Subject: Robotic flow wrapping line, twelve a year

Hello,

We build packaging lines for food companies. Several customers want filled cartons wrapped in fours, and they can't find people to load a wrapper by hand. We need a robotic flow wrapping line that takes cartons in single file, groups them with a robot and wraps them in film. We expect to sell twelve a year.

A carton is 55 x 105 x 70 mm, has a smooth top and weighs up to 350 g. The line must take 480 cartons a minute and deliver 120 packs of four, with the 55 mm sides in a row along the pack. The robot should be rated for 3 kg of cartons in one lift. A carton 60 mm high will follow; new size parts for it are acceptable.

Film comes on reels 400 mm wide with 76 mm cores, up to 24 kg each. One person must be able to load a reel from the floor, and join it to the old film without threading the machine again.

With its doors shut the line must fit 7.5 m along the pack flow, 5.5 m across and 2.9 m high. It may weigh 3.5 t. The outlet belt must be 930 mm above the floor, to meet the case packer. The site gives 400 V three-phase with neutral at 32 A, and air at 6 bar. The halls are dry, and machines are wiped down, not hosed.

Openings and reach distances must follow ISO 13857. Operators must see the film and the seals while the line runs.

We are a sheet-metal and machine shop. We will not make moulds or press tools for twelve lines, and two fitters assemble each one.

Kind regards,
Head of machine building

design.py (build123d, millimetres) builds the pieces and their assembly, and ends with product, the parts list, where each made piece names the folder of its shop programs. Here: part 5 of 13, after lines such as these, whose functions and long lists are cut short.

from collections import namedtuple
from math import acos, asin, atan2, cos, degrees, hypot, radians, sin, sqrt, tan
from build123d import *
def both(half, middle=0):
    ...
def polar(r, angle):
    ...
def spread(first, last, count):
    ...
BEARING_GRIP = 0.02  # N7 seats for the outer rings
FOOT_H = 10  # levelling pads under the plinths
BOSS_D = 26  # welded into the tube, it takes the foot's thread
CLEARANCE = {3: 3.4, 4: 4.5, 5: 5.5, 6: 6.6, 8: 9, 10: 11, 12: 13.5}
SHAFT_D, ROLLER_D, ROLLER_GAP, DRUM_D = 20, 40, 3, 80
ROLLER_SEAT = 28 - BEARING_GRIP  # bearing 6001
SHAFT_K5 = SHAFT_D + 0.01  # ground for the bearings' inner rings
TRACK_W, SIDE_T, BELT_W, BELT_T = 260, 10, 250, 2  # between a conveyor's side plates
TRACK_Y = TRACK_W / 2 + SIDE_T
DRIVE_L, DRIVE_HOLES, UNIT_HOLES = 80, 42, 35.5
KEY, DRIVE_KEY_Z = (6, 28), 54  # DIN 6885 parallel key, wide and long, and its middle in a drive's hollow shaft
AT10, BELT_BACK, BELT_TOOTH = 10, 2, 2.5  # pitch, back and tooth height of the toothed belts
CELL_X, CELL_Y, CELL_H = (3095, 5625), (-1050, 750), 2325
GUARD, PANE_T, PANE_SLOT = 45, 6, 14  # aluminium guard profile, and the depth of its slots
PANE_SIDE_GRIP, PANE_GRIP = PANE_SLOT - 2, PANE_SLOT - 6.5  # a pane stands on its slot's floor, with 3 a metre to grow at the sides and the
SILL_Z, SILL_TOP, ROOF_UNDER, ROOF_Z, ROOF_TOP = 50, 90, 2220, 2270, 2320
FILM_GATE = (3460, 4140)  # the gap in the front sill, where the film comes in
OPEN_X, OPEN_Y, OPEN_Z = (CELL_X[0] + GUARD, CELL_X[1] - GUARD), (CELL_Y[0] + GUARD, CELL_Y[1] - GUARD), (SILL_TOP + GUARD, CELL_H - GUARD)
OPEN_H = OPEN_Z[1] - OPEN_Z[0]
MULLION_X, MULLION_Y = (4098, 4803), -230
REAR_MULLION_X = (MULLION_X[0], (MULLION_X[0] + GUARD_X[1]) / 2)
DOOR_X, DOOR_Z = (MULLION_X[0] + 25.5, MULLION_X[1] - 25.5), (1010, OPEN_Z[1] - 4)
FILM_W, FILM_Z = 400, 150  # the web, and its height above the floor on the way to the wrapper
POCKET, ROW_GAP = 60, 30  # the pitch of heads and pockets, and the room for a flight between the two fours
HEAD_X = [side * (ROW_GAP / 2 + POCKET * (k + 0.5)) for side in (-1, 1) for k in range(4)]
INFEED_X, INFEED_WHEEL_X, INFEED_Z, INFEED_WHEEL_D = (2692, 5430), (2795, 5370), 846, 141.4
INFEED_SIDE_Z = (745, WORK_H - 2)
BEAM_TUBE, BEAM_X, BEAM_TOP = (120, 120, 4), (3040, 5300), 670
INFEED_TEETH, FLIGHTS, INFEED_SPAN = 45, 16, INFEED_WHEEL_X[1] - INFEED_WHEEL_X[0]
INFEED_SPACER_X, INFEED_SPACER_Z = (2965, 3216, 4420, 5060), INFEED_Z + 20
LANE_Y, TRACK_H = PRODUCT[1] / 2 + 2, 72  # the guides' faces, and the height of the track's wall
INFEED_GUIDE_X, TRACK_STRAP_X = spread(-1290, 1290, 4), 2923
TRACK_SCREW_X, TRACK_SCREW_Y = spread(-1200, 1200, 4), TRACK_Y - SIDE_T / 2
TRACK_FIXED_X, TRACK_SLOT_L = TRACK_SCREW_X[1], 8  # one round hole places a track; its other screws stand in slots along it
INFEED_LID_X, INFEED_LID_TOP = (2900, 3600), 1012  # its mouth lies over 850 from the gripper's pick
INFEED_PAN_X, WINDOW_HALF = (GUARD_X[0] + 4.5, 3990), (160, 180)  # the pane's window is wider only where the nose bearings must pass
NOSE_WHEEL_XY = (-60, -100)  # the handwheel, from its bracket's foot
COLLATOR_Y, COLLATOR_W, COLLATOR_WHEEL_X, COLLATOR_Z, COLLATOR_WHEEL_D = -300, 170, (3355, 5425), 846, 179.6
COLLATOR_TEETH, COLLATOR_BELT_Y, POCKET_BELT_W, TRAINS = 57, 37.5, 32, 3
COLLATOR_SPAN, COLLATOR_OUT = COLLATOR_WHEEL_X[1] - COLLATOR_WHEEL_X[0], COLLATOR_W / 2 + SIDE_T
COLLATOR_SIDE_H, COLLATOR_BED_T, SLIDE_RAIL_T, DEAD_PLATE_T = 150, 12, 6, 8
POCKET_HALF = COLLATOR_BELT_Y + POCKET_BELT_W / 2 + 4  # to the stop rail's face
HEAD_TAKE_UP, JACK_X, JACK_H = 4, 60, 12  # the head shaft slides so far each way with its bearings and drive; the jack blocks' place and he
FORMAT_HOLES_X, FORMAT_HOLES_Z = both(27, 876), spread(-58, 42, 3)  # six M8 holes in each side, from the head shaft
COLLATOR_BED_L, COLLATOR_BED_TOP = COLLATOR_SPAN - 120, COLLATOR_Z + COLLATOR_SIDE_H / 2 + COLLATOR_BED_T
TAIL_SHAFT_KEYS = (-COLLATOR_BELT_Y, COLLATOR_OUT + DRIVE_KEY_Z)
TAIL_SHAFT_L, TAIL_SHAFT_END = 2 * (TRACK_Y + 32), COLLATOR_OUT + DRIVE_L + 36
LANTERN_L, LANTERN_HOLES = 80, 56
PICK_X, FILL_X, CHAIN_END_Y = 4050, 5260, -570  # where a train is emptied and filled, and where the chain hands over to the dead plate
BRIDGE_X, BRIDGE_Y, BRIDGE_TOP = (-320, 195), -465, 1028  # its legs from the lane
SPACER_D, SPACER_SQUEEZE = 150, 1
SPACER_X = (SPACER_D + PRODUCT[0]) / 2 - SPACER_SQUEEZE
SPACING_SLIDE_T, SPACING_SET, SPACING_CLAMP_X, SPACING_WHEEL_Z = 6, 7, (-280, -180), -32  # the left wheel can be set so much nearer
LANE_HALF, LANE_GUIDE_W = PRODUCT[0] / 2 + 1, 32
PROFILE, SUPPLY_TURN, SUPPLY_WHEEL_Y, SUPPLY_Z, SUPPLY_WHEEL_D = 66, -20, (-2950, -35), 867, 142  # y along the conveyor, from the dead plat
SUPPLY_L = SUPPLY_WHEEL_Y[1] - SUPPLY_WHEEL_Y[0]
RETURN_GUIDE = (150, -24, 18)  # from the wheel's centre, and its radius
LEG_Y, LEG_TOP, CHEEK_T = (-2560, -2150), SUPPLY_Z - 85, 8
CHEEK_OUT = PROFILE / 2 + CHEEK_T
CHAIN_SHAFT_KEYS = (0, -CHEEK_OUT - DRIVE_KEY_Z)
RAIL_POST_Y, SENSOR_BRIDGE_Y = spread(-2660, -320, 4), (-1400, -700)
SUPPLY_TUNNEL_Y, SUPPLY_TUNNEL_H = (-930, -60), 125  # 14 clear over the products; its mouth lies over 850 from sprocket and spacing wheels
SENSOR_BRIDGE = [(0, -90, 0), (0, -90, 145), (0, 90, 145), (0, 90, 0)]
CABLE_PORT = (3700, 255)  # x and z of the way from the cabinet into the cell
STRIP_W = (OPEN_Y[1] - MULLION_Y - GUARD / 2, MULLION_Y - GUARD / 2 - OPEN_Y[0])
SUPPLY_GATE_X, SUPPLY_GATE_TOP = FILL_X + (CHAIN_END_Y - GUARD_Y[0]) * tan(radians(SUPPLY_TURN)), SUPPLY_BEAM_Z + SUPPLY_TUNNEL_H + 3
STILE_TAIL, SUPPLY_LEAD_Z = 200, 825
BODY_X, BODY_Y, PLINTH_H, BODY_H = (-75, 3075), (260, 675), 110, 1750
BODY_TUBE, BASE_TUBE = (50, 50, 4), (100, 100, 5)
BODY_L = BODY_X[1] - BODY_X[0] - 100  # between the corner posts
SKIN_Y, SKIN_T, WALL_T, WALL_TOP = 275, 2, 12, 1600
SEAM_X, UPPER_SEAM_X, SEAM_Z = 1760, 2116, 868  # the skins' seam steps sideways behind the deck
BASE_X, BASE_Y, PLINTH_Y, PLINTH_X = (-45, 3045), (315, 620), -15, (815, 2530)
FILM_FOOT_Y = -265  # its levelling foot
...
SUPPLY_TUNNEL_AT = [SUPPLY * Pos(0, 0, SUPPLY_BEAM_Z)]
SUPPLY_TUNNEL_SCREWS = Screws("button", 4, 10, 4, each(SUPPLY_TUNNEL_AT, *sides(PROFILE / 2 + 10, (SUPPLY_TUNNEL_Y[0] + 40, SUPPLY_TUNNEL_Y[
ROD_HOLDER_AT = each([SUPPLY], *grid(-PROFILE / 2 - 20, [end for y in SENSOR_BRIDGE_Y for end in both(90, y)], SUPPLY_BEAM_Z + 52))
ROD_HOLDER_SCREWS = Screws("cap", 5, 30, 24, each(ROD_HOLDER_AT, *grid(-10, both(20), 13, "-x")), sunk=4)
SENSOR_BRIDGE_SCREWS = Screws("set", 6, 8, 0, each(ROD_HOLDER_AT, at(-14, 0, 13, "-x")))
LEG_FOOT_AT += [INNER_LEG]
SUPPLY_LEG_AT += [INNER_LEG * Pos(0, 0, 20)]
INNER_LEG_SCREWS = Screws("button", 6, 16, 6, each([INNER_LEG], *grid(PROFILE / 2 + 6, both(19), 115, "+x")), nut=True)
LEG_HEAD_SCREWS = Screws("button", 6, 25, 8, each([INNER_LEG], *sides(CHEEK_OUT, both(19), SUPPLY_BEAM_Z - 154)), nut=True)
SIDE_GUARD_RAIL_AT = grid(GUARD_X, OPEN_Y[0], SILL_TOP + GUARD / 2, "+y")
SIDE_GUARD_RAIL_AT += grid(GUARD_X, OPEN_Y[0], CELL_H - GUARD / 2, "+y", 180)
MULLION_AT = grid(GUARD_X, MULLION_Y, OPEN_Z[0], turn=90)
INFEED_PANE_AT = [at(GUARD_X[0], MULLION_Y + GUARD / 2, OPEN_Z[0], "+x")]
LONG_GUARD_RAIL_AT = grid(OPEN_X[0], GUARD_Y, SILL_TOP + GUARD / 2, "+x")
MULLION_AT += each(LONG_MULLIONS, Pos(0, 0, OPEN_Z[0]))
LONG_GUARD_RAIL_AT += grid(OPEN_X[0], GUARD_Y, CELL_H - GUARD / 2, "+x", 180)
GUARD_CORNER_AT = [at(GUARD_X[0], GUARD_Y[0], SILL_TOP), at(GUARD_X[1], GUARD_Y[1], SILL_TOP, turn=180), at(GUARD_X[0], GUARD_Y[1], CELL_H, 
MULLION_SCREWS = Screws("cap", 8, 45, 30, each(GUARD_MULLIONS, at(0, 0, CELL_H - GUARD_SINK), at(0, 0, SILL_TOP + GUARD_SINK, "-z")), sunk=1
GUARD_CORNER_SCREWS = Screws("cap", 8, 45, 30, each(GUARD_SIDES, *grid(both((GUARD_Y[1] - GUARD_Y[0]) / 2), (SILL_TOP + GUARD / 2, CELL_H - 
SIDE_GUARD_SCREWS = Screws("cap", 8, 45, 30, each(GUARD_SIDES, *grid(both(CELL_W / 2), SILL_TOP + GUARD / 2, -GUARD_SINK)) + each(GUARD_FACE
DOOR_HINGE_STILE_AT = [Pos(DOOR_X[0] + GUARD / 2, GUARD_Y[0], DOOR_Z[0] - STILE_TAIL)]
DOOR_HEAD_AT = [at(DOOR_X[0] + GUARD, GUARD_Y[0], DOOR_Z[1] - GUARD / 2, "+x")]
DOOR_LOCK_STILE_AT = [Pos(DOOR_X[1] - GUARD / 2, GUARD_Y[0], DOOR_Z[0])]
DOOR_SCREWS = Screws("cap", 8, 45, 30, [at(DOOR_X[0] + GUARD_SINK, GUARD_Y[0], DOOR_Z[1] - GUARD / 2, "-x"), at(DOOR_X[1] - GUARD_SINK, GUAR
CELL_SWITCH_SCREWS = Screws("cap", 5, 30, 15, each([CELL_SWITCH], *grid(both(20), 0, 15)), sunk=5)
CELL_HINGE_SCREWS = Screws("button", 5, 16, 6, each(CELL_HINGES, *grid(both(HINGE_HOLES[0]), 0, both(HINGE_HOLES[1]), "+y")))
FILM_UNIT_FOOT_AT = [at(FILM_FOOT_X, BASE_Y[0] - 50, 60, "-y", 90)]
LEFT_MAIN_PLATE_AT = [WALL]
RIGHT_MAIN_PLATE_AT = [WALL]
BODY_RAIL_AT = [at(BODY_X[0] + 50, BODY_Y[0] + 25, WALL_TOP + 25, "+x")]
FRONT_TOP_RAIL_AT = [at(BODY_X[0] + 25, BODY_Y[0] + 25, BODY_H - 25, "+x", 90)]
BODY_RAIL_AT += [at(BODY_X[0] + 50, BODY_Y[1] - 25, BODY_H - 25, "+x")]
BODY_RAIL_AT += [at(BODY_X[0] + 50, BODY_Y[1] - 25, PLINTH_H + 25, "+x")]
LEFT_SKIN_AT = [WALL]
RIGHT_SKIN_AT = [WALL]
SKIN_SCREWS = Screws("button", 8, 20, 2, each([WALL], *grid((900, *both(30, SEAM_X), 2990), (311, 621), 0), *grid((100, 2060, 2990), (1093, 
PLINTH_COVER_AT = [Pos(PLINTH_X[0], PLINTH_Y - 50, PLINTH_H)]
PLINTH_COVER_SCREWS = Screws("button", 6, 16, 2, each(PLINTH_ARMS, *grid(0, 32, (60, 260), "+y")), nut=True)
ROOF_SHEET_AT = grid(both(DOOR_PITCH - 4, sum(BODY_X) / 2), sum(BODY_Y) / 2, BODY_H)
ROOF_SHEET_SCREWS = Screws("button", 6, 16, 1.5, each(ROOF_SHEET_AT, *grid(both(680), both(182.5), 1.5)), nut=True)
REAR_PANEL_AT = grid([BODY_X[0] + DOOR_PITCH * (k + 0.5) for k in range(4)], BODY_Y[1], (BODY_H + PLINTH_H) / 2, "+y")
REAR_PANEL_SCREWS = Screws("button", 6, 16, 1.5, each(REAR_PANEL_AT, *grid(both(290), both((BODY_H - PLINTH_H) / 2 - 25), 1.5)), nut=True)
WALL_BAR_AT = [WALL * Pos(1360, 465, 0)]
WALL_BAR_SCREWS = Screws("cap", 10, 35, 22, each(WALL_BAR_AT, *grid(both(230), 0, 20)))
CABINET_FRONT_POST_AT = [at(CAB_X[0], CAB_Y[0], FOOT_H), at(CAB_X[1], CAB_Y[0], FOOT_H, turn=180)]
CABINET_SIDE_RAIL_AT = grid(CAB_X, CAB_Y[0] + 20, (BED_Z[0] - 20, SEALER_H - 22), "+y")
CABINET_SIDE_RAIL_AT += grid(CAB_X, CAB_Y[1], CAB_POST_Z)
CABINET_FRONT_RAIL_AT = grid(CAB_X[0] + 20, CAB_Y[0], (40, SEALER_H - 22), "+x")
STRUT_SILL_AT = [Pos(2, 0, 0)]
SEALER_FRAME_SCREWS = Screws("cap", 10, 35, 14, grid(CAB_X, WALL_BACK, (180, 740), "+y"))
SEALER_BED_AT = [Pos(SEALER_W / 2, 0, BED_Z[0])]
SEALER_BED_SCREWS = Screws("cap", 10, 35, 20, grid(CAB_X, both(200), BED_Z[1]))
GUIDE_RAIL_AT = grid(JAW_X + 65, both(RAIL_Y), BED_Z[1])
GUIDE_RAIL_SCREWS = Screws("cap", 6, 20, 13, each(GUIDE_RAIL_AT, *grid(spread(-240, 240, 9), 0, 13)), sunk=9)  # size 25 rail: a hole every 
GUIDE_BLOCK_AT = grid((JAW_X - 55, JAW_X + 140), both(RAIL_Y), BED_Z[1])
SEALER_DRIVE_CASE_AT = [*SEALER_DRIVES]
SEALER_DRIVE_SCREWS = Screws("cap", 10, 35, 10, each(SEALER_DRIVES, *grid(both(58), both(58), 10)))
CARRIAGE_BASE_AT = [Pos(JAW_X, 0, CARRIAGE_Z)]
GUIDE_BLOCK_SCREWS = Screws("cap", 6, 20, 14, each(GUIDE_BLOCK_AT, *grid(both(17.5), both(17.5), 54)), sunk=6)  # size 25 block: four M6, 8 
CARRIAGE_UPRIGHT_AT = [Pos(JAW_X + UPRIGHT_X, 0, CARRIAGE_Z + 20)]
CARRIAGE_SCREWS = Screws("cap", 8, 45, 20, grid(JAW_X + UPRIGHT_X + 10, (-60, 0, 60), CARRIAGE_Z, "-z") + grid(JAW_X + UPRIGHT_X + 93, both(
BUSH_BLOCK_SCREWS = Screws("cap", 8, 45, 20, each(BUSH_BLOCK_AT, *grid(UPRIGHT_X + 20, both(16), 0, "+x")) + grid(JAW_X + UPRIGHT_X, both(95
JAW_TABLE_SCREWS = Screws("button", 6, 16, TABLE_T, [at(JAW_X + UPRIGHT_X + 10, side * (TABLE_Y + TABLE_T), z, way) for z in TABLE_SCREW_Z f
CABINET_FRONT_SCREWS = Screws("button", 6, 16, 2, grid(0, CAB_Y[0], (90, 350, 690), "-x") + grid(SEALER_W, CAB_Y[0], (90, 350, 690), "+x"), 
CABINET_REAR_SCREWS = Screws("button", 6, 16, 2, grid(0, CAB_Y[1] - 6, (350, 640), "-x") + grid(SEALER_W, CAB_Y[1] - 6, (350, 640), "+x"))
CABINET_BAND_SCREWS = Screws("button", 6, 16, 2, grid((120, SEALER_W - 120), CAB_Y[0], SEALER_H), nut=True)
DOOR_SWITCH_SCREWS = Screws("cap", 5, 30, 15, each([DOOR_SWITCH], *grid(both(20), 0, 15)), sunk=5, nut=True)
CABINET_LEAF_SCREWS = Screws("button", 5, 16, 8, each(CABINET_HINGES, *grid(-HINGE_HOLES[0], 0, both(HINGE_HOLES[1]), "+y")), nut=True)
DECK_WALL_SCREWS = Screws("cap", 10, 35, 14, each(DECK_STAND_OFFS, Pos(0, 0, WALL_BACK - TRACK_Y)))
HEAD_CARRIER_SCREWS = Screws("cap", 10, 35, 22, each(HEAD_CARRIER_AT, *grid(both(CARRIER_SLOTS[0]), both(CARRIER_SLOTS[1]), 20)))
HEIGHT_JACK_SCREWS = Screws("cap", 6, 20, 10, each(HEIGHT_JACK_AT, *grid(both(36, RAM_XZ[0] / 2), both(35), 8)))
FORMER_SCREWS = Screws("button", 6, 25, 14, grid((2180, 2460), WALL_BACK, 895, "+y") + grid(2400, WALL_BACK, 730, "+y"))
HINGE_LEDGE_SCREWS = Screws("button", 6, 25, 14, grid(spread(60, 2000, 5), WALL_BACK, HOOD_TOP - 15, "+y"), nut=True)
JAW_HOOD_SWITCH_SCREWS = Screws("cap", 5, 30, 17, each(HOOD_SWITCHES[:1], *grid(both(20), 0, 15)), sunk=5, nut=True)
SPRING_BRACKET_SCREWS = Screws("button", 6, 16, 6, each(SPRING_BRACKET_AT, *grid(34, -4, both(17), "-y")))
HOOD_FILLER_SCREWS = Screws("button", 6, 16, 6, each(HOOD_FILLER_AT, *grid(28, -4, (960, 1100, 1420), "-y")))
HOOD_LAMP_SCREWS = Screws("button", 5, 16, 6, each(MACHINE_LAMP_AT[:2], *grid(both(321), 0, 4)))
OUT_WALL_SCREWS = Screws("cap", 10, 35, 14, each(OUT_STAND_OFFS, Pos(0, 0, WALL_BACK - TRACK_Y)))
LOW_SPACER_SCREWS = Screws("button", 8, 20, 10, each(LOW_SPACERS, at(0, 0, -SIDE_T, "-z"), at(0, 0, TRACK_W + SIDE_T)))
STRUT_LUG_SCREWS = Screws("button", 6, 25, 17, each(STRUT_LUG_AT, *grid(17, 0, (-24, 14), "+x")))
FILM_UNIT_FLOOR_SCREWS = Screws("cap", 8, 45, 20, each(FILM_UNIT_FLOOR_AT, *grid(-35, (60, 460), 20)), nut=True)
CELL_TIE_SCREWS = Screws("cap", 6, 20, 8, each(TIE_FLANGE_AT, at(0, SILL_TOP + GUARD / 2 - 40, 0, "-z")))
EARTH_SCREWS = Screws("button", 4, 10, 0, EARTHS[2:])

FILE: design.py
def make_infeed_side():
    with BuildPart() as p:
        start, end = (x - INFEED_WHEEL_X[0] for x in INFEED_X)
        low, high = (z - INFEED_Z for z in INFEED_SIDE_Z)
        prism("y", *both(SIDE_T / 2), (start, low, 20), (end, low, 20), (end, high), (start, high))
        bore("y", *both(SIDE_T), 34, (0, 0), (INFEED_WHEEL_X[1] - INFEED_WHEEL_X[0], 0))
        pad("y", *both(SIDE_T), 260, 90, 44, (1120, -10), mode=CUT)
        clearance_holes(p.part, INFEED_SIDE_AT, INFEED_SPACER_SCREWS, LOW_SPACER_SCREWS)
        tapped_holes(p.part, INFEED_SIDE_AT, INFEED_SIDE_SCREWS, INFEED_TRACK_SCREWS, INFEED_BEARING_SCREWS, INFEED_DRIVE_SCREWS, HANDWHEEL_BRACKET_SCREWS, TRACK_STRAP_SCREWS, INFEED_PAN_SCREWS)
    return p.part


def make_infeed_wheel():
    with BuildPart() as p:
        toothed_pulley(INFEED_WHEEL_D, 44, INFEED_TEETH)
        keyway(SHAFT_D, KEY, -22, 38)
        sleeve(INFEED_WHEEL_D - 16, INFEED_WHEEL_D + 5, 20.5, 22)
        tapped_holes(p.part, INFEED_WHEEL_AT, INFEED_WHEEL_SCREWS)
    return p.part


def make_lug_belt():
    # every 35th tooth is of steel and takes a flight's two screws, which end inside it
    with BuildPart() as p:
        toothed_belt("y", 40, INFEED_WHEEL_D, INFEED_SPAN)
        tapped_holes(p.part, LUG_BELT_AT, FLIGHT_SCREWS)
    return p.part


def make_flight(high=42):
    # its face curves back like a gear's tooth: round the nose wheel it pushes at deck level, at an even speed,
    # until the last product stands with 32 of its 55 on the film
    with BuildPart() as p:
        prism("y", *both(18), (-9, 0), (24, 0), (34, high - 4), (30, high), (8, 27, 28), (8, 6, 4.5), (-9, 6))
        clearance_holes(p.part, FLIGHT_AT, FLIGHT_SCREWS)
    return p.part


def make_infeed_track(t=2):
    # deck strip and side wall in one; the flights run in the slot between the two
    with BuildPart() as p:
        folded("x", *both((INFEED_X[1] - INFEED_X[0]) / 2), t, (22, 0), (TRACK_Y + 10, 0), (TRACK_Y + 10, TRACK_H))
        bore("z", 0, t, CLEARANCE[INFEED_TRACK_SCREWS.d], (TRACK_FIXED_X, TRACK_SCREW_Y))
        with BuildSketch():
            with Locations(*[(x, TRACK_SCREW_Y) for x in TRACK_SCREW_X if x != TRACK_FIXED_X]):
                SlotOverall(TRACK_SLOT_L, CLEARANCE[INFEED_TRACK_SCREWS.d])
        extrude(amount=t, mode=CUT)
        tapped_holes(p.part, INFEED_TRACK_AT, INFEED_GUIDE_SCREWS, INFEED_LID_SCREWS)
    return p.part


def make_infeed_guide(t=2):
    # flared for the robot to drop into; the slots set the lane from 68 to 150
    with BuildPart() as p:
        folded("x", *both((INFEED_X[1] - INFEED_X[0]) / 2), t, (LANE_Y + 6, 50), (LANE_Y, 0), (LANE_Y + 66, 0))
        pad("z", 0, t, 5.6, 46, 2.7, *[(x, LANE_Y + 37) for x in INFEED_GUIDE_X], mode=CUT)
    return p.part


def make_infeed_lid(t=4):
    # makes a tunnel of the track where it leaves the cell
    with BuildPart() as p:
        half = TRACK_Y + 10 + t
        folded("x", 0, INFEED_LID_X[1] - INFEED_LID_X[0], t, (half, -52), (half, 0), (-half, 0), (-half, -52))
        clearance_holes(p.part, INFEED_LID_AT, INFEED_LID_SCREWS)
    return p.part


def make_infeed_pan(t=4, wall=102):
    # shuts the conveyor's underside for 850 into the cell, and its two wings the window beside it
    with BuildPart() as p:
        half, top = TRACK_Y + t, INFEED_SIDE_Z[1] - BEAM_TOP - 3
        folded("x", 3 * t, INFEED_PAN_X[1] - INFEED_PAN_X[0], t, (-half, wall), (-half, 0), (half, 0), (half, wall))
        for side in (-1, 1):
            folded("z", 3 * t, top, t, *[(0, side * (WINDOW_HALF[1] + 10)), (0, side * TRACK_Y), (50, side * TRACK_Y)][::side])
        clearance_holes(p.part, INFEED_PAN_AT, INFEED_PAN_SCREWS)
    return p.part


def make_belt_rail():
    # carries the belt's top run
    with BuildPart() as p:
        top = INFEED_Z + INFEED_WHEEL_D / 2 - BELT_TOOTH - 0.2 - INFEED_SPACER_Z
        block(INFEED_WHEEL_X[0] + 80, INFEED_WHEEL_X[1] - 80, -20.5, top, *both(10))
        bore("z", *both(10), 25.2, *[(x, 0) for x in INFEED_SPACER_X])
        tapped_holes(p.part, BELT_RAIL_AT, BELT_RAIL_SCREWS)
    return p.part


def make_handwheel_bracket(t=5):
    # holds the handwheel clear of the film's edge
    with BuildPart() as p:
        x, y = NOSE_WHEEL_XY
        folded("z", *both(20), t, (44, 0), (0, 0), (0, y + t), (x - 18, y + t))
        bore("y", y, y + t, 6, (x, 0))
        clearance_holes(p.part, HANDWHEEL_BRACKET_AT, HANDWHEEL_BRACKET_SCREWS)
    return p.part


def make_encoder_box():
    with BuildPart() as p:
        pad("z", 0, 6, 190, 100, 6, (30, 0))
        pad("z", 6, 80, 115, 105, 12)
        clearance_holes(p.part, ENCODER_BOX_AT, ENCODER_BOX_SCREWS)
    return p.part


def make_terminal_box():
    with BuildPart() as p:
        pad("z", 0, 4, 100, 390, 6)
        pad("z", 4, 125, 100, 340, 8)
        clearance_holes(p.part, TERMINAL_BOX_AT, TERMINAL_BOX_SCREWS)
    return p.part


# ---------------------------------------------------------------- Collator: two pocket belts, each with its own drive; a train of one is filled while the robot empties a train of the other


def make_collator_cradle(t=5, high=134):
    with BuildPart() as p:
        folded("x", *both(30), t, (-COLLATOR_OUT - t, high), (-COLLATOR_OUT - t, 0, 7), (COLLATOR_OUT + t, 0, 7), (COLLATOR_OUT + t, high))
        clearance_holes(p.part, COLLATOR_CRADLE_AT, COLLATOR_CRADLE_SCREWS, COLLATOR_SIDE_SCREWS)
    return p.part


def make_collator_side():
    with BuildPart() as p:
        pad("y", *both(SIDE_T / 2), COLLATOR_SPAN + 144, COLLATOR_SIDE_H, 20, (COLLATOR_SPAN / 2, 0))
        bore("y", *both(SIDE_T), 42, (0, 0), (COLLATOR_SPAN, 0))
        bore("y", *both(SIDE_T), 8, *[(x, z) for x in FORMAT_HOLES_X for z in FORMAT_HOLES_Z])
        clearance_holes(p.part, COLLATOR_SIDE_AT, LANTERN_SCREWS)
        tapped_holes(p.part, COLLATOR_SIDE_AT, COLLATOR_SIDE_SCREWS, COLLATOR_BEARING_SCREWS, TAIL_DRIVE_SCREWS, COLLATOR_BED_SCREWS, STOP_RAIL_SCREWS, DEAD_PLATE_SCREWS, JACK_BLOCK_SCREWS)
    return p.part


def make_collator_wheel():
    # each shaft drives one belt, and carries the idler of the other
    with BuildPart() as p:
        collator_pulley()
        keyway(SHAFT_D, KEY, -18, 34)
        tapped_holes(p.part, COLLATOR_WHEEL_AT, COLLATOR_WHEEL_SCREWS)
    return p.part


def make_collator_idler():
    with BuildPart() as p:
        collator_pulley()
        rod("z", 18, 34, 56)
        bore("z", -18, 34, 36)
        for face in (at(0, 0, -18, "-z"), Pos(0, 0, 34)):
            seat(face, 42 - BEARING_GRIP, 12)
    return p.part


def make_set_collar():
    # one on each side of an idler, against its bearings' inner rings
    with BuildPart() as p:
        turned((21, -7), (26, -7), (26, -6), (32, -6), (32, 6), (26, 6), (26, 7), (21, 7), (20.04, 6.5), (20.04, -6.5))
        bore("y", 0, 16, 6)
    return p.part

def make_collator_tail_shaft():
    # a second one, without keys, carries the infeed's nose wheel
    with BuildPart() as p:
        stepped(TAIL_SHAFT_END - TAIL_SHAFT_L, (SHAFT_K5, TAIL_SHAFT_END))
        key(SHAFT_D, KEY, *TAIL_SHAFT_KEYS, mode=CUT)
    return p.part


def make_collator_belt(t=2, high=40):
    # three trains of eight pockets; the fingers reach across the slide rail and the other belt
    with BuildPart() as p:
        r, half_turn = COLLATOR_WHEEL_D / 2 + BELT_BACK, AT10 * COLLATOR_TEETH / 2
        half, edge = COLLATOR_SPAN + half_turn, POCKET_BELT_W / 2
        toothed_belt("z", POCKET_BELT_W, COLLATOR_WHEEL_D, COLLATOR_SPAN)
        fingers = sorted({PICK_X - COLLATOR_WHEEL_X[0] + end for x in HEAD_X for end in both(POCKET / 2, x)})
        for along in (s + 2 * half * train / TRAINS for train in range(TRAINS) for s in fingers):
            below, s = divmod(along, half)
            x = min(s, COLLATOR_SPAN)
            place = at(COLLATOR_SPAN - x if below else x, 0, 0, turn=-180 * (below + (s - x) / half_turn))
            prism(Plane(place * Plane.YZ.location), *both(t / 2), (r - 1, -edge), (r - 1, edge), (r + high, edge, 8), (r + high, -edge - 2 * COLLATOR_BELT_Y, 8), (r + 2.5, -edge - 2 * COLLATOR_BELT_Y), (r + 2.5, -edge))
    return p.part


def make_collator_bed():
    # carries both belts' top runs
    with BuildPart() as p:
        pad("z", -COLLATOR_BED_T, 0, COLLATOR_BED_L, 2 * COLLATOR_OUT, 4)
        clearance_holes(p.part, COLLATOR_BED_AT, COLLATOR_BED_SCREWS, SLIDE_RAIL_SCREWS, STOP_RAIL_SCREWS, DEAD_PLATE_SCREWS)
    return p.part


def make_slide_rail():
    # the products stand on it, just above the belts
    with BuildPart() as p:
        pad("z", 0, SLIDE_RAIL_T, COLLATOR_BED_L, 2 * COLLATOR_BELT_Y - POCKET_BELT_W - 2, 6)
        tapped_holes(p.part, SLIDE_RAIL_AT, SLIDE_RAIL_SCREWS)
    return p.part


def make_stop_rail(t=3, high=52):
    # stops each product in its pocket, and keeps the row on the pick line
    with BuildPart() as p:
        folded("x", *both(COLLATOR_BED_L / 2), t, (POCKET_HALF, high), (POCKET_HALF, 0), (COLLATOR_OUT + 5, 0))
        clearance_holes(p.part, STOP_RAIL_AT, STOP_RAIL_SCREWS)
    return p.part


def make_lantern_pillar():
    # four stand the collator's drive off, four the electrical cabinet's plate
    with BuildPart() as p:
        rod("z", 0, LANTERN_L, 16)
        tapped(6, 16, at(0, 0, 0, "-z"), Pos(0, 0, LANTERN_L))
    return p.part


def make_lantern_plate():
    # in its slots the drive follows the shaft when the belts are tensioned
    with BuildPart() as p:
        pad("z", 0, 10, 146, 134, 8)
        bore("z", 0, 10, 34)
        pad("z", 0, 10, 2 * HEAD_TAKE_UP + 7.2, 7.2, 3.5, *[(x, y) for x in both(LANTERN_HOLES) for y in both(LANTERN_HOLES)], mode=CUT)
        tapped_holes(p.part, LANTERN_PLATE_AT, COLLATOR_DRIVE_SCREWS)
    return p.part


def make_jack_block():
    # its screw pushes a bearing of the head shaft along its slots, and so tensions both belts
    with BuildPart() as p:
        pad("z", 0, JACK_H, 14, 46, 2)
        bore("x", *both(7), 6, (0, JACK_H / 2))
        clearance_holes(p.part, JACK_BLOCK_AT, JACK_BLOCK_SCREWS)
    return p.part


def make_spacing_bridge(t=6, r=8):
    with BuildPart() as p:
        left, right, foot = *BRIDGE_X, COLLATOR_BED_TOP + DEAD_PLATE_T + t - BRIDGE_TOP
        folded("y", *both(50), t, (right + 44, foot), (right, foot, r), (right, 0, r), (left, 0, r), (left, foot, r), (left - 44, foot))
        bore("x", left, left + t, 6, (0, SPACING_WHEEL_Z))
        bore("z", -t, 0, 24, (SPACER_X, 0))
        pad("z", -t, 0, 24 + 2 * SPACING_SET, 24, 11, (-SPACER_X, 0), mode=CUT)
        pad("z", -t, 0, 7 + 2 * SPACING_SET, 7, 3, *[(x, y) for x in both(27.5, -SPACER_X) for y in both(27.5)], mode=CUT)  # room for the sliding motor's screws
        clearance_holes(p.part, SPACING_BRIDGE_AT, SPACING_BRIDGE_SCREWS)
        tapped_holes(p.part, SPACING_BRIDGE_AT, SPACING_MOTOR_SCREWS, SPACING_SLIDE_SCREWS)
    return p.part


def make_spacing_slide(t=SPACING_SLIDE_T):
    # carries the left wheel's motor: the handwheel draws it in until the wheels grip a product, and two screws clamp it
    with BuildPart() as p:
        end = BRIDGE_X[0] - SPACING_SET - t
        folded("y", *both(40), t, (40 - SPACER_X, t), (end, t, 8), (end, SPACING_WHEEL_Z - 16))
        bore("x", end, end + t, CLEARANCE[6], (0, SPACING_WHEEL_Z))
        bore("z", 0, t, 24, (-SPACER_X, 0))
        pad("z", 0, t, 2 * SPACING_SET + CLEARANCE[6], CLEARANCE[6], 3.2, *[(x, 0) for x in SPACING_CLAMP_X], mode=CUT)
        tapped_holes(p.part, SPACING_SLIDE_AT, SPACING_MOTOR_SCREWS)
    return p.part


def make_spacing_motor():
    with BuildPart() as p:
        pad("z", 0, 8, 66, 66, 5)
        rod("z", 8, 84, 54)
        pad("z", 84, 214, 62, 62, 24)
        rod("x", -48, 0, 20, (0, 104), (0, 184))
        bore("z", 0, 30, 14.2)
        clearance_holes(p.part, SPACING_MOTOR_AT, SPACING_MOTOR_SCREWS)
    return p.part


def make_spacing_motor_shaft():
    with BuildPart() as p:
        rod("z", -70, 29.8, 14)
    return p.part


def make_spacing_wheel():
    # the pair holds the queue back, and shoots one product into each pocket
    with BuildPart() as p:
        turned((14.05, -72), (SPACER_D, -72, 2), (SPACER_D, -42, 2), (30, -42), (30, -26), (15, -26), (14.05, -26.5))
        tapped_holes(p.part, SPACING_WHEEL_AT, SPACING_WHEEL_SCREWS)
    return p.part


def make_dead_plate():
    # 1 below the chain and 2 above the slide rail
    with BuildPart() as p:
        left, right, edge = BRIDGE_X[0] - 60, BRIDGE_X[1] + 45, COLLATOR_Y - POCKET_HALF - 2 - BRIDGE_Y
        nose = [spot(LANE.inverse() * SUPPLY, x, 3)[:2] for x in both(45)]
        prism("z", -DEAD_PLATE_T, 0, (left, edge, 6), (left, -55, 6), (-90, -55), *nose, (90, -55), (right, -55, 6), (right, edge, 6))
        clearance_holes(p.part, DEAD_PLATE_AT, DEAD_PLATE_SCREWS)
        tapped_holes(p.part, DEAD_PLATE_AT, LANE_GUIDE_SCREWS, SPACING_BRIDGE_SCREWS)
    return p.part


def make_lane_guide(half=LANE_GUIDE_W / 2, nose=-138):
    # both lie the same way round: the right one's straight edge turns each product square to the pockets, the left one's taper
    # gives it room in the bend, and both noses stand 5 or more outside the supply track
    with BuildPart() as p:
        prism("z", -5, 5, (-half, nose, 2), (6 - half, nose, 2), (half, -20, 60), (half, 103, 2), (-half, 103, 2))
        clearance_holes(p.part, LANE_GUIDE_AT, LANE_GUIDE_SCREWS)
    return p.part


# ---------------------------------------------------------------- Supply conveyor: a slat chain that runs aslant into the cell, to the collator's filling place


def make_leg_foot(base=180, high=140):
    with BuildPart() as p:
        pad("z", 0, 10, base, base, 8)
        pad("z", 10, high, PROFILE + 12, PROFILE + 12, 6)
        for angle in (45, 135):
            extrude(outline(Plane.XZ.rotated((0, 0, angle)), [(-118, 10), (118, 10), (50, 85), (-50, 85)]), amount=4, both=True)
        pad("z", 20, high, PROFILE, PROFILE, 2, mode=CUT)
        bore("z", 0, 10, 13, (-70, 0), (70, 0))  # for floor anchors
        clearance_holes(p.part, LEG_FOOT_AT, LEG_FOOT_SCREWS, INNER_LEG_SCREWS)
        tapped_holes(p.part, LEG_FOOT_AT, EARTH_SCREWS)
    return p.part


def make_supply_leg():
    with BuildPart() as p:
        slotted_profile(LEG_TOP - 20)
        tapped_holes(p.part, SUPPLY_LEG_AT, LEG_FOOT_SCREWS, LEG_PLATE_SCREWS, INNER_LEG_SCREWS, LEG_HEAD_SCREWS)
    return p.part


def make_leg_plate():
    with BuildPart() as p:
        pad("z", 0, 6, PROFILE, 170, 5, (0, -73))
        clearance_holes(p.part, LEG_PLATE_AT, LEG_PLATE_SCREWS)
    return p.part


def make_supply_beam():
    with BuildPart() as p:
        slotted_profile(SUPPLY_L - 160)
        tapped_holes(p.part, SUPPLY_BEAM_AT, LEG_PLATE_SCREWS, CHEEK_SCREWS, SUPPLY_GUIDE_SCREWS)
    return p.part


def make_idler_cheek():
    with BuildPart() as p:
        prism("z", *both(CHEEK_T / 2), (215, 68), (-70, 68, 60), (-70, -95, 66), (130, -42, 80), (215, -42, 10))
        clearance_holes(p.part, IDLER_CHEEK_AT, CHEEK_SCREWS, RETURN_GUIDE_SCREWS)
    return p.part


def make_drive_cheek():
    with BuildPart() as p:
        prism("z", *both(CHEEK_T / 2), (215, 68), (0, 68), (-25, 62), (-62, 62, 15), (-62, -62, 15), (42, -132, 10), (118, -132, 10), (215, -62, 10))
        bore("z", *both(CHEEK_T), 34)
        clearance_holes(p.part, DRIVE_CHEEK_AT, CHEEK_SCREWS, RETURN_GUIDE_SCREWS, LEG_HEAD_SCREWS)
        tapped_holes(p.part, DRIVE_CHEEK_AT, SUPPLY_BEARING_SCREWS, SUPPLY_DRIVE_SCREWS)
    return p.part


def make_return_guide():
    with BuildPart() as p:
        stepped(-PROFILE / 2, (2 * RETURN_GUIDE[2], PROFILE / 2))
        tapped_holes(p.part, RETURN_GUIDE_AT, RETURN_GUIDE_SCREWS)
    return p.part


def make_chain_idler_axle():
    with BuildPart() as p:
        roller_axle(PROFILE)
        tapped_holes(p.part, CHAIN_IDLER_AXLE_AT, RETURN_GUIDE_SCREWS)
    return p.part


def make_chain_idler(half=PROFILE / 2 - ROLLER_GAP):
    with BuildPart() as p:
        turned((29, -half), (SUPPLY_WHEEL_D, -half), (SUPPLY_WHEEL_D, half), (29, half), (ROLLER_SEAT, half - 0.5), (ROLLER_SEAT, half - 8), (24, half - 8), (24, 8 - half), (ROLLER_SEAT, 8 - half), (ROLLER_SEAT, 0.5 - half))
    return p.part


def make_chain_wheel():
    with BuildPart() as p:
        pulley(SUPPLY_WHEEL_D, 30)
        keyway(SHAFT_D, KEY, -15, 31)
        bore("z", -15, 15, 14, *[polar(SUPPLY_WHEEL_D / 2, angle) for angle in range(0, 360, 20)])
        tapped_holes(p.part, CHAIN_WHEEL_AT, CHAIN_WHEEL_SCREWS)
    return p.part


def make_chain_wheel_shaft():
    with BuildPart() as p:
        stepped(-CHEEK_OUT - DRIVE_L - 14, (SHAFT_D, CHEEK_OUT + 30))
        key(SHAFT_D, KEY, *CHAIN_SHAFT_KEYS, mode=CUT)
    return p.part


def make_slat_chain(t=4):
    with BuildPart() as p:
        along, drop, r = RETURN_GUIDE
        belt("z", *both(31.5), t, (0, 0, SUPPLY_WHEEL_D / 2), (along, drop, -r), (SUPPLY_L - along, drop, -r), (SUPPLY_L, 0, SUPPLY_WHEEL_D / 2))
        for start in (-31.5, 12):
            bore("z", start, start + 19.5, 7, *[polar(SUPPLY_WHEEL_D / 2 + t / 2, angle) for angle in range(100, 270, 20)])
    return p.part


def make_supply_guide(start=-3040, end=-55):
    with BuildPart() as p:
        pad("x", -3, 3, end - start, 26, 5, ((start + end) / 2 - RAIL_POST_Y[0], 46))
        pad("x", -3, 3, 40, 50, 4, *[(y - RAIL_POST_Y[0], 13) for y in RAIL_POST_Y])
        clearance_holes(p.part, SUPPLY_GUIDE_AT, SUPPLY_GUIDE_SCREWS)
        tapped_holes(p.part, SUPPLY_GUIDE_AT, ROD_HOLDER_SCREWS, SUPPLY_TUNNEL_SCREWS)
    return p.part


def make_supply_tunnel(t=4):
    with BuildPart() as p:
        half = PROFILE / 2 + 6 + t
        folded("y", *SUPPLY_TUNNEL_Y, t, (half, 52), (half, SUPPLY_TUNNEL_H), (-half, SUPPLY_TUNNEL_H), (-half, 52))
        pad("x", -half, t - half, 250, 58, 4, (SENSOR_BRIDGE_Y[1], 52), mode=CUT)
        clearance_holes(p.part, SUPPLY_TUNNEL_AT, SUPPLY_TUNNEL_SCREWS)
    return p.part


def make_rod_holder():
    with BuildPart() as p:
        pad("z", 0, 26, 28, 64, 4)
        bore("z", 0, 26, 12)
        clearance_holes(p.part, ROD_HOLDER_AT, ROD_HOLDER_SCREWS)
        tapped_holes(p.part, ROD_HOLDER_AT, SENSOR_BRIDGE_SCREWS)
    return p.part


def make_sensor_bridge():
    with BuildPart() as p:
        bent(SENSOR_BRIDGE, 20, 12)
    return p.part


def make_product_sensor():
    with BuildPart() as p:
        block(-12, 70, -16, 16, -6, 16)
        block(36, 70, -10, 10, -44, -6)
        pad("y", -16, 16, 12, 24, 5.9, (0, -6), mode=CUT)
    return p.part


# ---------------------------------------------------------------- The supply conveyor's third leg, under its drive in the cell


# ---------------------------------------------------------------- Cell guards


def make_side_guard_rail():
    with BuildPart() as p:
        guard_profile(OPEN_Y[1] - OPEN_Y[0], 90)
        clearance_holes(p.part, SIDE_GUARD_RAIL_AT, MULLION_SCREWS, SIDE_GUARD_SCREWS)
    return p.part


def make_mullion():
    with BuildPart() as p:
        guard_profile(OPEN_H, 0, 180)
        tapped_holes(p.part, MULLION_AT, MULLION_SCREWS, CELL_SWITCH_SCREWS, CELL_HINGE_SCREWS)
    return p.part


def make_side_pane():
    with BuildPart() as p:
        pane(MULLION_Y - GUARD / 2 - OPEN_Y[0], OPEN_H)
    return p.part


def make_infeed_pane(start=MULLION_Y + GUARD / 2):
    # windows for the infeed with its beam, for the film and for the cables
    with BuildPart() as p:
        pane(OPEN_Y[1] - start, OPEN_H)
        top, low = INFEED_LID_TOP + 5, BEAM_TOP - BEAM_TUBE[1] - 6
        narrow, wide = WINDOW_HALF
        edge = [(66, low), (66, BEAM_TOP - 4), (narrow, BEAM_TOP - 4), (narrow, INFEED_Z - 50), (wide, INFEED_Z - 50), (wide, INFEED_Z + 50), (narrow, INFEED_Z + 50), (narrow, top)]
        window = [(-y, z) for y, z in edge[::-1]] + edge
        prism("z", -5, 5, *[(y - start, z - OPEN_Z[0], 6) for y, z in window], mode=CUT)
        bore("z", -5, 5, 16, spot(INFEED_PANE_AT[0].inverse() * ENCODER_BOX_AT[0], z=40)[:2])
        pad("z", -5, 5, FILM_W + 60, 120, 10, (-start, 0), mode=CUT)
        pad("z", -5, 5, 170, 260, 20, (390 - start, 0), mode=CUT)
    return p.part


def make_end_pane():
    with BuildPart() as p:
        pane(OPEN_Y[1] - MULLION_Y - GUARD / 2, OPEN_H)
    return p.part


def make_long_guard_rail():
    with BuildPart() as p:
        guard_profile(OPEN_X[1] - OPEN_X[0], 90)
        clearance_holes(p.part, LONG_GUARD_RAIL_AT, MULLION_SCREWS, SIDE_GUARD_SCREWS)
        tapped_holes(p.part, LONG_GUARD_RAIL_AT, GUARD_CORNER_SCREWS, CELL_TIE_SCREWS)
    return p.part


def make_left_front_pane():
    with BuildPart() as p:
        pane(MULLION_X[0] - GUARD / 2 - OPEN_X[0], OPEN_H)
        pad("z", -5, 5, 560, 100, 10, (FILM_GATE[0] + 280 - OPEN_X[0], 0), mode=CUT)  # the film's way in, 50 high: the pocket belts' fingers lie over 850 from it
    return p.part


def make_right_front_pane():
    with BuildPart() as p:
        pane(OPEN_X[1] - MULLION_X[1] - GUARD / 2, OPEN_Z[1] - SUPPLY_GATE_TOP - PANE_SLOT)
    return p.part


def make_supply_pane(start=MULLION_X[1] + GUARD / 2):
    # closes round the supply conveyor and its tunnel; the pane above stands on it
    with BuildPart() as p:
        top = SUPPLY_GATE_TOP - OPEN_Z[0]
        pane(OPEN_X[1] - start, top - PANE_GRIP)
        pad("z", -5, 5, 102, 2 * (SUPPLY_GATE_TOP - SUPPLY_Z + 12), 5, (SUPPLY_GATE_X - start, top), mode=CUT)
        bore("z", -5, 5, 20, (SUPPLY_GATE_X - start, SUPPLY_LEAD_Z - OPEN_Z[0]))
    return p.part


def make_low_front_pane():
    # reaches up to the door, and round the tail of its hinge stile
    with BuildPart() as p:
        top = DOOR_Z[0] - 4 - OPEN_Z[0]
        pane(MULLION_X[1] - MULLION_X[0] - GUARD, top - PANE_GRIP)
        pad("z", -5, 5, 2 * (GUARD + 23), 2 * STILE_TAIL, 5, (0, top), mode=CUT)
    return p.part


def make_left_rear_panel():
    with BuildPart() as p:
        pane(MULLION_X[0] - GUARD / 2 - OPEN_X[0], OPEN_H)
        pad("z", -5, 5, 520, 130, 25, (CABLE_PORT[0] - OPEN_X[0], CABLE_PORT[1] - OPEN_Z[0]), mode=CUT)
    return p.part


def make_right_rear_panel():
    with BuildPart() as p:
        pane(OPEN_X[1] - REAR_MULLION_X[1] - GUARD / 2, OPEN_H)
    return p.part


def make_guard_corner():
    with BuildPart() as p:
        guard_profile(CELL_H - SILL_TOP, 0, 90)
        clearance_holes(p.part, GUARD_CORNER_AT, GUARD_CORNER_SCREWS)
    return p.part


def make_long_gasket():
    with BuildPart() as p:
        glazing_strip(STRIP_W[0], OPEN_H)
    return p.part


def make_short_gasket():
    with BuildPart() as p:
        glazing_strip(STRIP_W[1], OPEN_H)
    return p.part


def make_door_hinge_stile():
    with BuildPart() as p:
        guard_profile(DOOR_Z[1] - DOOR_Z[0] + STILE_TAIL, 0)
        clearance_holes(p.part, DOOR_HINGE_STILE_AT, DOOR_SCREWS)
        tapped_holes(p.part, DOOR_HINGE_STILE_AT, CELL_HINGE_SCREWS)
    return p.part


def make_door_head():
    with BuildPart() as p:
        guard_profile(DOOR_X[1] - DOOR_X[0] - 2 * GUARD, -90)
        tapped_holes(p.part, DOOR_HEAD_AT, DOOR_SCREWS)
    return p.part


def make_door_pane():
    with BuildPart() as p:
        pane(DOOR_X[1] - DOOR_X[0] - 2 * GUARD, DOOR_Z[1] - DOOR_Z[0] - GUARD - PANE_SLOT - 1)
    return p.part


def make_door_lock_stile():
    with BuildPart() as p:
        guard_profile(DOOR_Z[1] - DOOR_Z[0], 180)
        clearance_holes(p.part, DOOR_LOCK_STILE_AT, DOOR_SCREWS)
    return p.part


# ---------------------------------------------------------------- Wrapper body


def make_base_rail():
    with BuildPart() as p:
        box_tube(*BASE_TUBE, BASE_X[1] - BASE_X[0] - 100, -45, 45)
        bore("y", -BASE_TUBE[1] / 2, 0, BOSS_D, *[(0, z) for z in spread(120, BASE_X[1] - BASE_X[0] - 220, 3)])
    return p.part


def make_base_end():
    with BuildPart() as p:
        box_tube(*BASE_TUBE, BASE_Y[1] - BASE_Y[0], -45, 45)
    return p.part


def make_film_unit_foot(long=620):
    with BuildPart() as p:
        box_tube(100, 200, 5, long - 30, 0, -30)
        bore("x", -50, 0, BOSS_D, (0, BASE_Y[0] - 50 - FILM_FOOT_Y))
        tapped_holes(p.part, FILM_UNIT_FOOT_AT, FILM_UNIT_FLOOR_SCREWS)
    return p.part


def make_foot_cap():
    with BuildPart() as p:
        pad("z", 0, 3, 112, 198, 10)
    return p.part


def make_front_post():
    with BuildPart() as p:
        box_tube(*BODY_TUBE, BODY_H - PLINTH_H - 25, 0, -45)
    return p.part


def make_rear_post():
    with BuildPart() as p:
        box_tube(*BODY_TUBE, BODY_H - PLINTH_H)
    return p.part

def make_left_main_plate():
    # carries the cross sealer, the deck and the fin heads
    with BuildPart() as p:
        wall_sheet(BODY_X[0] + 50, SEAM_X, PLINTH_H, WALL_TOP, SKIN_T, WALL_T)
        bore("z", -20, 0, 8, *JAW_REGULATOR_XZ)
        clearance_holes(p.part, LEFT_MAIN_PLATE_AT, SEALER_FRAME_SCREWS, DECK_WALL_SCREWS, HINGE_LEDGE_SCREWS, OUT_WALL_SCREWS)
        tapped_holes(p.part, LEFT_MAIN_PLATE_AT, SKIN_SCREWS, WALL_BAR_SCREWS, HEAD_CARRIER_SCREWS, HEIGHT_JACK_SCREWS, SPRING_BRACKET_SCREWS, HOOD_LAMP_SCREWS, HOOD_FILLER_SCREWS)
    return p.part


def make_right_main_plate():
    with BuildPart() as p:
        wall_sheet(SEAM_X, BODY_X[1] - 50, PLINTH_H, WALL_TOP, SKIN_T, WALL_T)
        clearance_holes(p.part, RIGHT_MAIN_PLATE_AT, DECK_WALL_SCREWS, FORMER_SCREWS, HINGE_LEDGE_SCREWS)
        tapped_holes(p.part, RIGHT_MAIN_PLATE_AT, SKIN_SCREWS, HEAD_CARRIER_SCREWS, SPRING_BRACKET_SCREWS, EARTH_SCREWS)
    return p.part


def make_body_rail():
    with BuildPart() as p:
        box_tube(*BODY_TUBE, BODY_L)
        tapped_holes(p.part, BODY_RAIL_AT, REAR_PANEL_SCREWS, ROOF_SHEET_SCREWS)
    return p.part


def make_front_top_rail():
    with BuildPart() as p:
        box_tube(*BODY_TUBE, BODY_L + 50, -45, 45)
        tapped_holes(p.part, FRONT_TOP_RAIL_AT, ROOF_SHEET_SCREWS)
    return p.part


def make_end_rail():
    with BuildPart() as p:
        box_tube(*BODY_TUBE, BODY_Y[1] - BODY_Y[0] - 100)
    return p.part


def make_end_panel():
    with BuildPart() as p:
        block(-1, 1, 0, BODY_Y[1] - BODY_Y[0] - 100, 0, BODY_H - PLINTH_H - 100)
    return p.part


def make_left_skin():
    with BuildPart() as p:
        wall_sheet(BODY_X[0] + 51, UPPER_SEAM_X - 1.5, PLINTH_H + 4, WALL_TOP - 1, 0, SKIN_T)
        block(SEAM_X - 1.5, UPPER_SEAM_X, 0, SEAM_Z + 1, -SKIN_T, 0, mode=CUT)
        bore("z", -20, 0, CLEARANCE[8], *JAW_REGULATOR_XZ)
        clearance_holes(p.part, LEFT_SKIN_AT, SKIN_SCREWS, WALL_BAR_SCREWS, SEALER_FRAME_SCREWS, DECK_WALL_SCREWS, OUT_WALL_SCREWS, HEAD_CARRIER_SCREWS, HEIGHT_JACK_SCREWS,
                        HINGE_LEDGE_SCREWS, SPRING_BRACKET_SCREWS, HOOD_LAMP_SCREWS, HOOD_FILLER_SCREWS)
    return p.part


def make_right_skin():
    with BuildPart() as p:
        wall_sheet(SEAM_X + 1.5, BODY_X[1] - 51, PLINTH_H + 4, WALL_TOP - 1, 0, SKIN_T)
        block(SEAM_X, UPPER_SEAM_X + 1.5, SEAM_Z, WALL_TOP, -SKIN_T, 0, mode=CUT)
        clearance_holes(p.part, RIGHT_SKIN_AT, SKIN_SCREWS, DECK_WALL_SCREWS, FORMER_SCREWS)
    return p.part


def make_grommet():
    with BuildPart() as p:
        turned((46, -WALL_T), (51, -WALL_T), (51, 0), (58, 0), (58, 3), (46, 3))
    return p.part


def make_plinth_cover(t=2):
    with BuildPart() as p:
        folded("x", 0, PLINTH_X[1] - PLINTH_X[0] - 1, t, (BASE_Y[0] - PLINTH_Y - 2, 0), (0, 0), (0, 4 - PLINTH_H))
        clearance_holes(p.part, PLINTH_COVER_AT, PLINTH_COVER_SCREWS)
    return p.part


def make_light_strip():
    with BuildPart() as p:
        block(0, BODY_L - 1, 0, 22, 0, BODY_H - WALL_TOP - 100.5)
    return p.part


def make_roof_sheet():
    with BuildPart() as p:
        pad("z", 0, 1.5, 2 * DOOR_PITCH - 10, BODY_Y[1] - BODY_Y[0] - 20, 3)
        clearance_holes(p.part, ROOF_SHEET_AT, ROOF_SHEET_SCREWS)
    return p.part


def make_rear_panel():
    # with a way for cables and air at its foot
    with BuildPart() as p:
        pad("z", 0, 1.5, DOOR_PITCH - 4, BODY_H - PLINTH_H - 16, 3)
        pad("z", 0, 1.5, 240, 90, 20, (0, -700), mode=CUT)
        clearance_holes(p.part, REAR_PANEL_AT, REAR_PANEL_SCREWS)
    return p.part


def make_wall_bar():
    with BuildPart() as p:
        pad("z", 0, 20, 540, 64, 4)
        clearance_holes(p.part, WALL_BAR_AT, WALL_BAR_SCREWS)
    return p.part


# ---------------------------------------------------------------- Sealer cabinet


def make_cabinet_front_post():
    with BuildPart() as p:
        box_tube(*CAB_TUBE, SEALER_H - 2 - FOOT_H)
        tapped_holes(p.part, CABINET_FRONT_POST_AT, CABINET_FRONT_SCREWS, DOOR_SWITCH_SCREWS, CABINET_LEAF_SCREWS)
    return p.part


def make_cabinet_side_rail():
    # solid: their threads take the carriage's shaking; two more stand upright as the rear posts
    with BuildPart() as p:
        pad("z", 0, CAB_RAIL_L, *CAB_TUBE[:2], 2)
        tapped_holes(p.part, CABINET_SIDE_RAIL_AT, SEALER_BED_SCREWS, SEALER_FRAME_SCREWS, CABINET_REAR_SCREWS)
    return p.part


def make_cabinet_front_rail():
    with BuildPart() as p:
        box_tube(*CAB_TUBE, CAB_X[1] - CAB_X[0] - 40)
        bore("y", *both(CAB_TUBE[1] / 2), BOSS_D, *[(0, x - CAB_X[0] - 20) for x in CAB_FOOT_X])
        tapped_holes(p.part, CABINET_FRONT_RAIL_AT, CABINET_BAND_SCREWS, JAW_HOOD_SWITCH_SCREWS)
    return p.part


def make_strut_sill():
    # takes the discharge's struts from post to post, behind the skin
    with BuildPart() as p:
        front, rear = CAB_Y[0] + 20, BASE_Y[0] - 52
        prism("x", 0, 15, (front, 10), (rear, 10), (rear, CAB_POST_Z), (rear - 50, CAB_POST_Z), (rear - 80, 80), (front, 80))
        clearance_holes(p.part, STRUT_SILL_AT, STRUT_LUG_SCREWS)
    return p.part


# ---------------------------------------------------------------- Cross sealer, box motion: a crank moves the carriage with the film, a rocker closes the jaws


def make_sealer_bed():
    with BuildPart() as p:
        pad("z", 0, BED_Z[1] - BED_Z[0], SEALER_W - 8, 460, 6)
        bore("z", 0, 20, 60, (CRANK_X - SEALER_W / 2, 0))
        clearance_holes(p.part, SEALER_BED_AT, SEALER_BED_SCREWS)
        tapped_holes(p.part, SEALER_BED_AT, GUIDE_RAIL_SCREWS, SEALER_DRIVE_SCREWS)
    return p.part


def make_guide_rail():
    with BuildPart() as p:
        prism("x", *both(280), (-11.5, 0), (11.5, 0), (11.5, 9), (8.5, 12), (11.5, 15), (11.5, 22), (-11.5, 22), (-11.5, 15), (-8.5, 12), (-11.5, 9))
        clearance_holes(p.part, GUIDE_RAIL_AT, GUIDE_RAIL_SCREWS)
    return p.part


def make_guide_block():
    with BuildPart() as p:
        block(*both(42), *both(24), 6, 40)
        prism("x", *both(42), (-11.6, 0), (11.6, 0), (11.6, 9), (8.6, 12), (11.6, 15), (11.6, 22.1), (-11.6, 22.1), (-11.6, 15), (-8.6, 12), (-11.6, 9), mode=CUT)
        tapped_holes(p.part, GUIDE_BLOCK_AT, GUIDE_BLOCK_SCREWS)
    return p.part


def make_sealer_drive_case():
    with BuildPart() as p:
        angle_drive(140, 120, 120, 116, 320, 32.2)
        clearance_holes(p.part, SEALER_DRIVE_CASE_AT, SEALER_DRIVE_SCREWS)
    return p.part


def make_sealer_drive_shaft():
    with BuildPart() as p:
        rod("z", -44, 119, 32)
        block(-5, 5, 12, 19, -44, -8)  # key 10 x 8 x 36
    return p.part


def make_travel_crank(keyed=True):
    with BuildPart() as p:
        pad("z", 0, 18, 56, CRANK_R + 56, 27, (0, -CRANK_R / 2))
        bore("z", 0, 18, 31.97)
        if keyed:
            block(-5, 5, 0, 19.3, 0, 18, mode=CUT)
        bore("z", 0, 18, 10, (0, -CRANK_R))
    return p.part


def make_rocker(finished=True):
    # its two links push against each other, so the shaft carries only their torque
    with BuildPart() as p:
        wide = JAW_PIN[1]
        pad("z", 0, wide, 2 * ROCKER_R + 36, 56, 20)
        rod("z", wide, ROCKER_L, 54)
        bore("z", 0, ROCKER_L, 31.97)
        bore("z", 0, wide - 2, 42)
        bore("z", 0, wide, JAW_PIN_SEAT, *[(x, 0) for x in both(ROCKER_R)])
        if finished:
            block(-5, 5, 0, 19.3, 0, ROCKER_L, mode=CUT)
            pad("y", -28, 28, 2 * ROCKER_R, FORK_GAP, FORK_R, *[(x, wide / 2) for x in both(ROCKER_WEB + ROCKER_R)], mode=CUT)
    return p.part


def make_carriage_base():
    with BuildPart() as p:
        pad("z", 0, 20, 290, 400, 10, (45, 0))
        bore("z", 0, 20, 10, (WRIST_PIN_X - JAW_X, 0))
        pad("z", 0, 20, 22, 48, 10, (0, -200), (0, 200), mode=CUT)  # lets the driver reach the yoke's screws
        clearance_holes(p.part, CARRIAGE_BASE_AT, GUIDE_BLOCK_SCREWS, CARRIAGE_SCREWS)
    return p.part


def make_carriage_upright(high=GUIDE_Z + 30 - CARRIAGE_Z - 20):
    with BuildPart() as p:
        prism("x", 0, 20, (-200, 0), (200, 0), (TABLE_Y, high - 80), (TABLE_Y, high), (-TABLE_Y, high), (-TABLE_Y, high - 80))
        bore("x", 0, 20, 60, (0, ROCKER_Z - CARRIAGE_Z - 20))
        bore("x", 0, 20, 26, (0, YOKE_Z - CARRIAGE_Z - 20))  # lets a drift reach the yoke's pin
        clearance_holes(p.part, CARRIAGE_UPRIGHT_AT, BUSH_BLOCK_SCREWS)
        tapped_holes(p.part, CARRIAGE_UPRIGHT_AT, SEALER_DRIVE_SCREWS, CARRIAGE_SCREWS, JAW_TABLE_SCREWS)
    return p.part
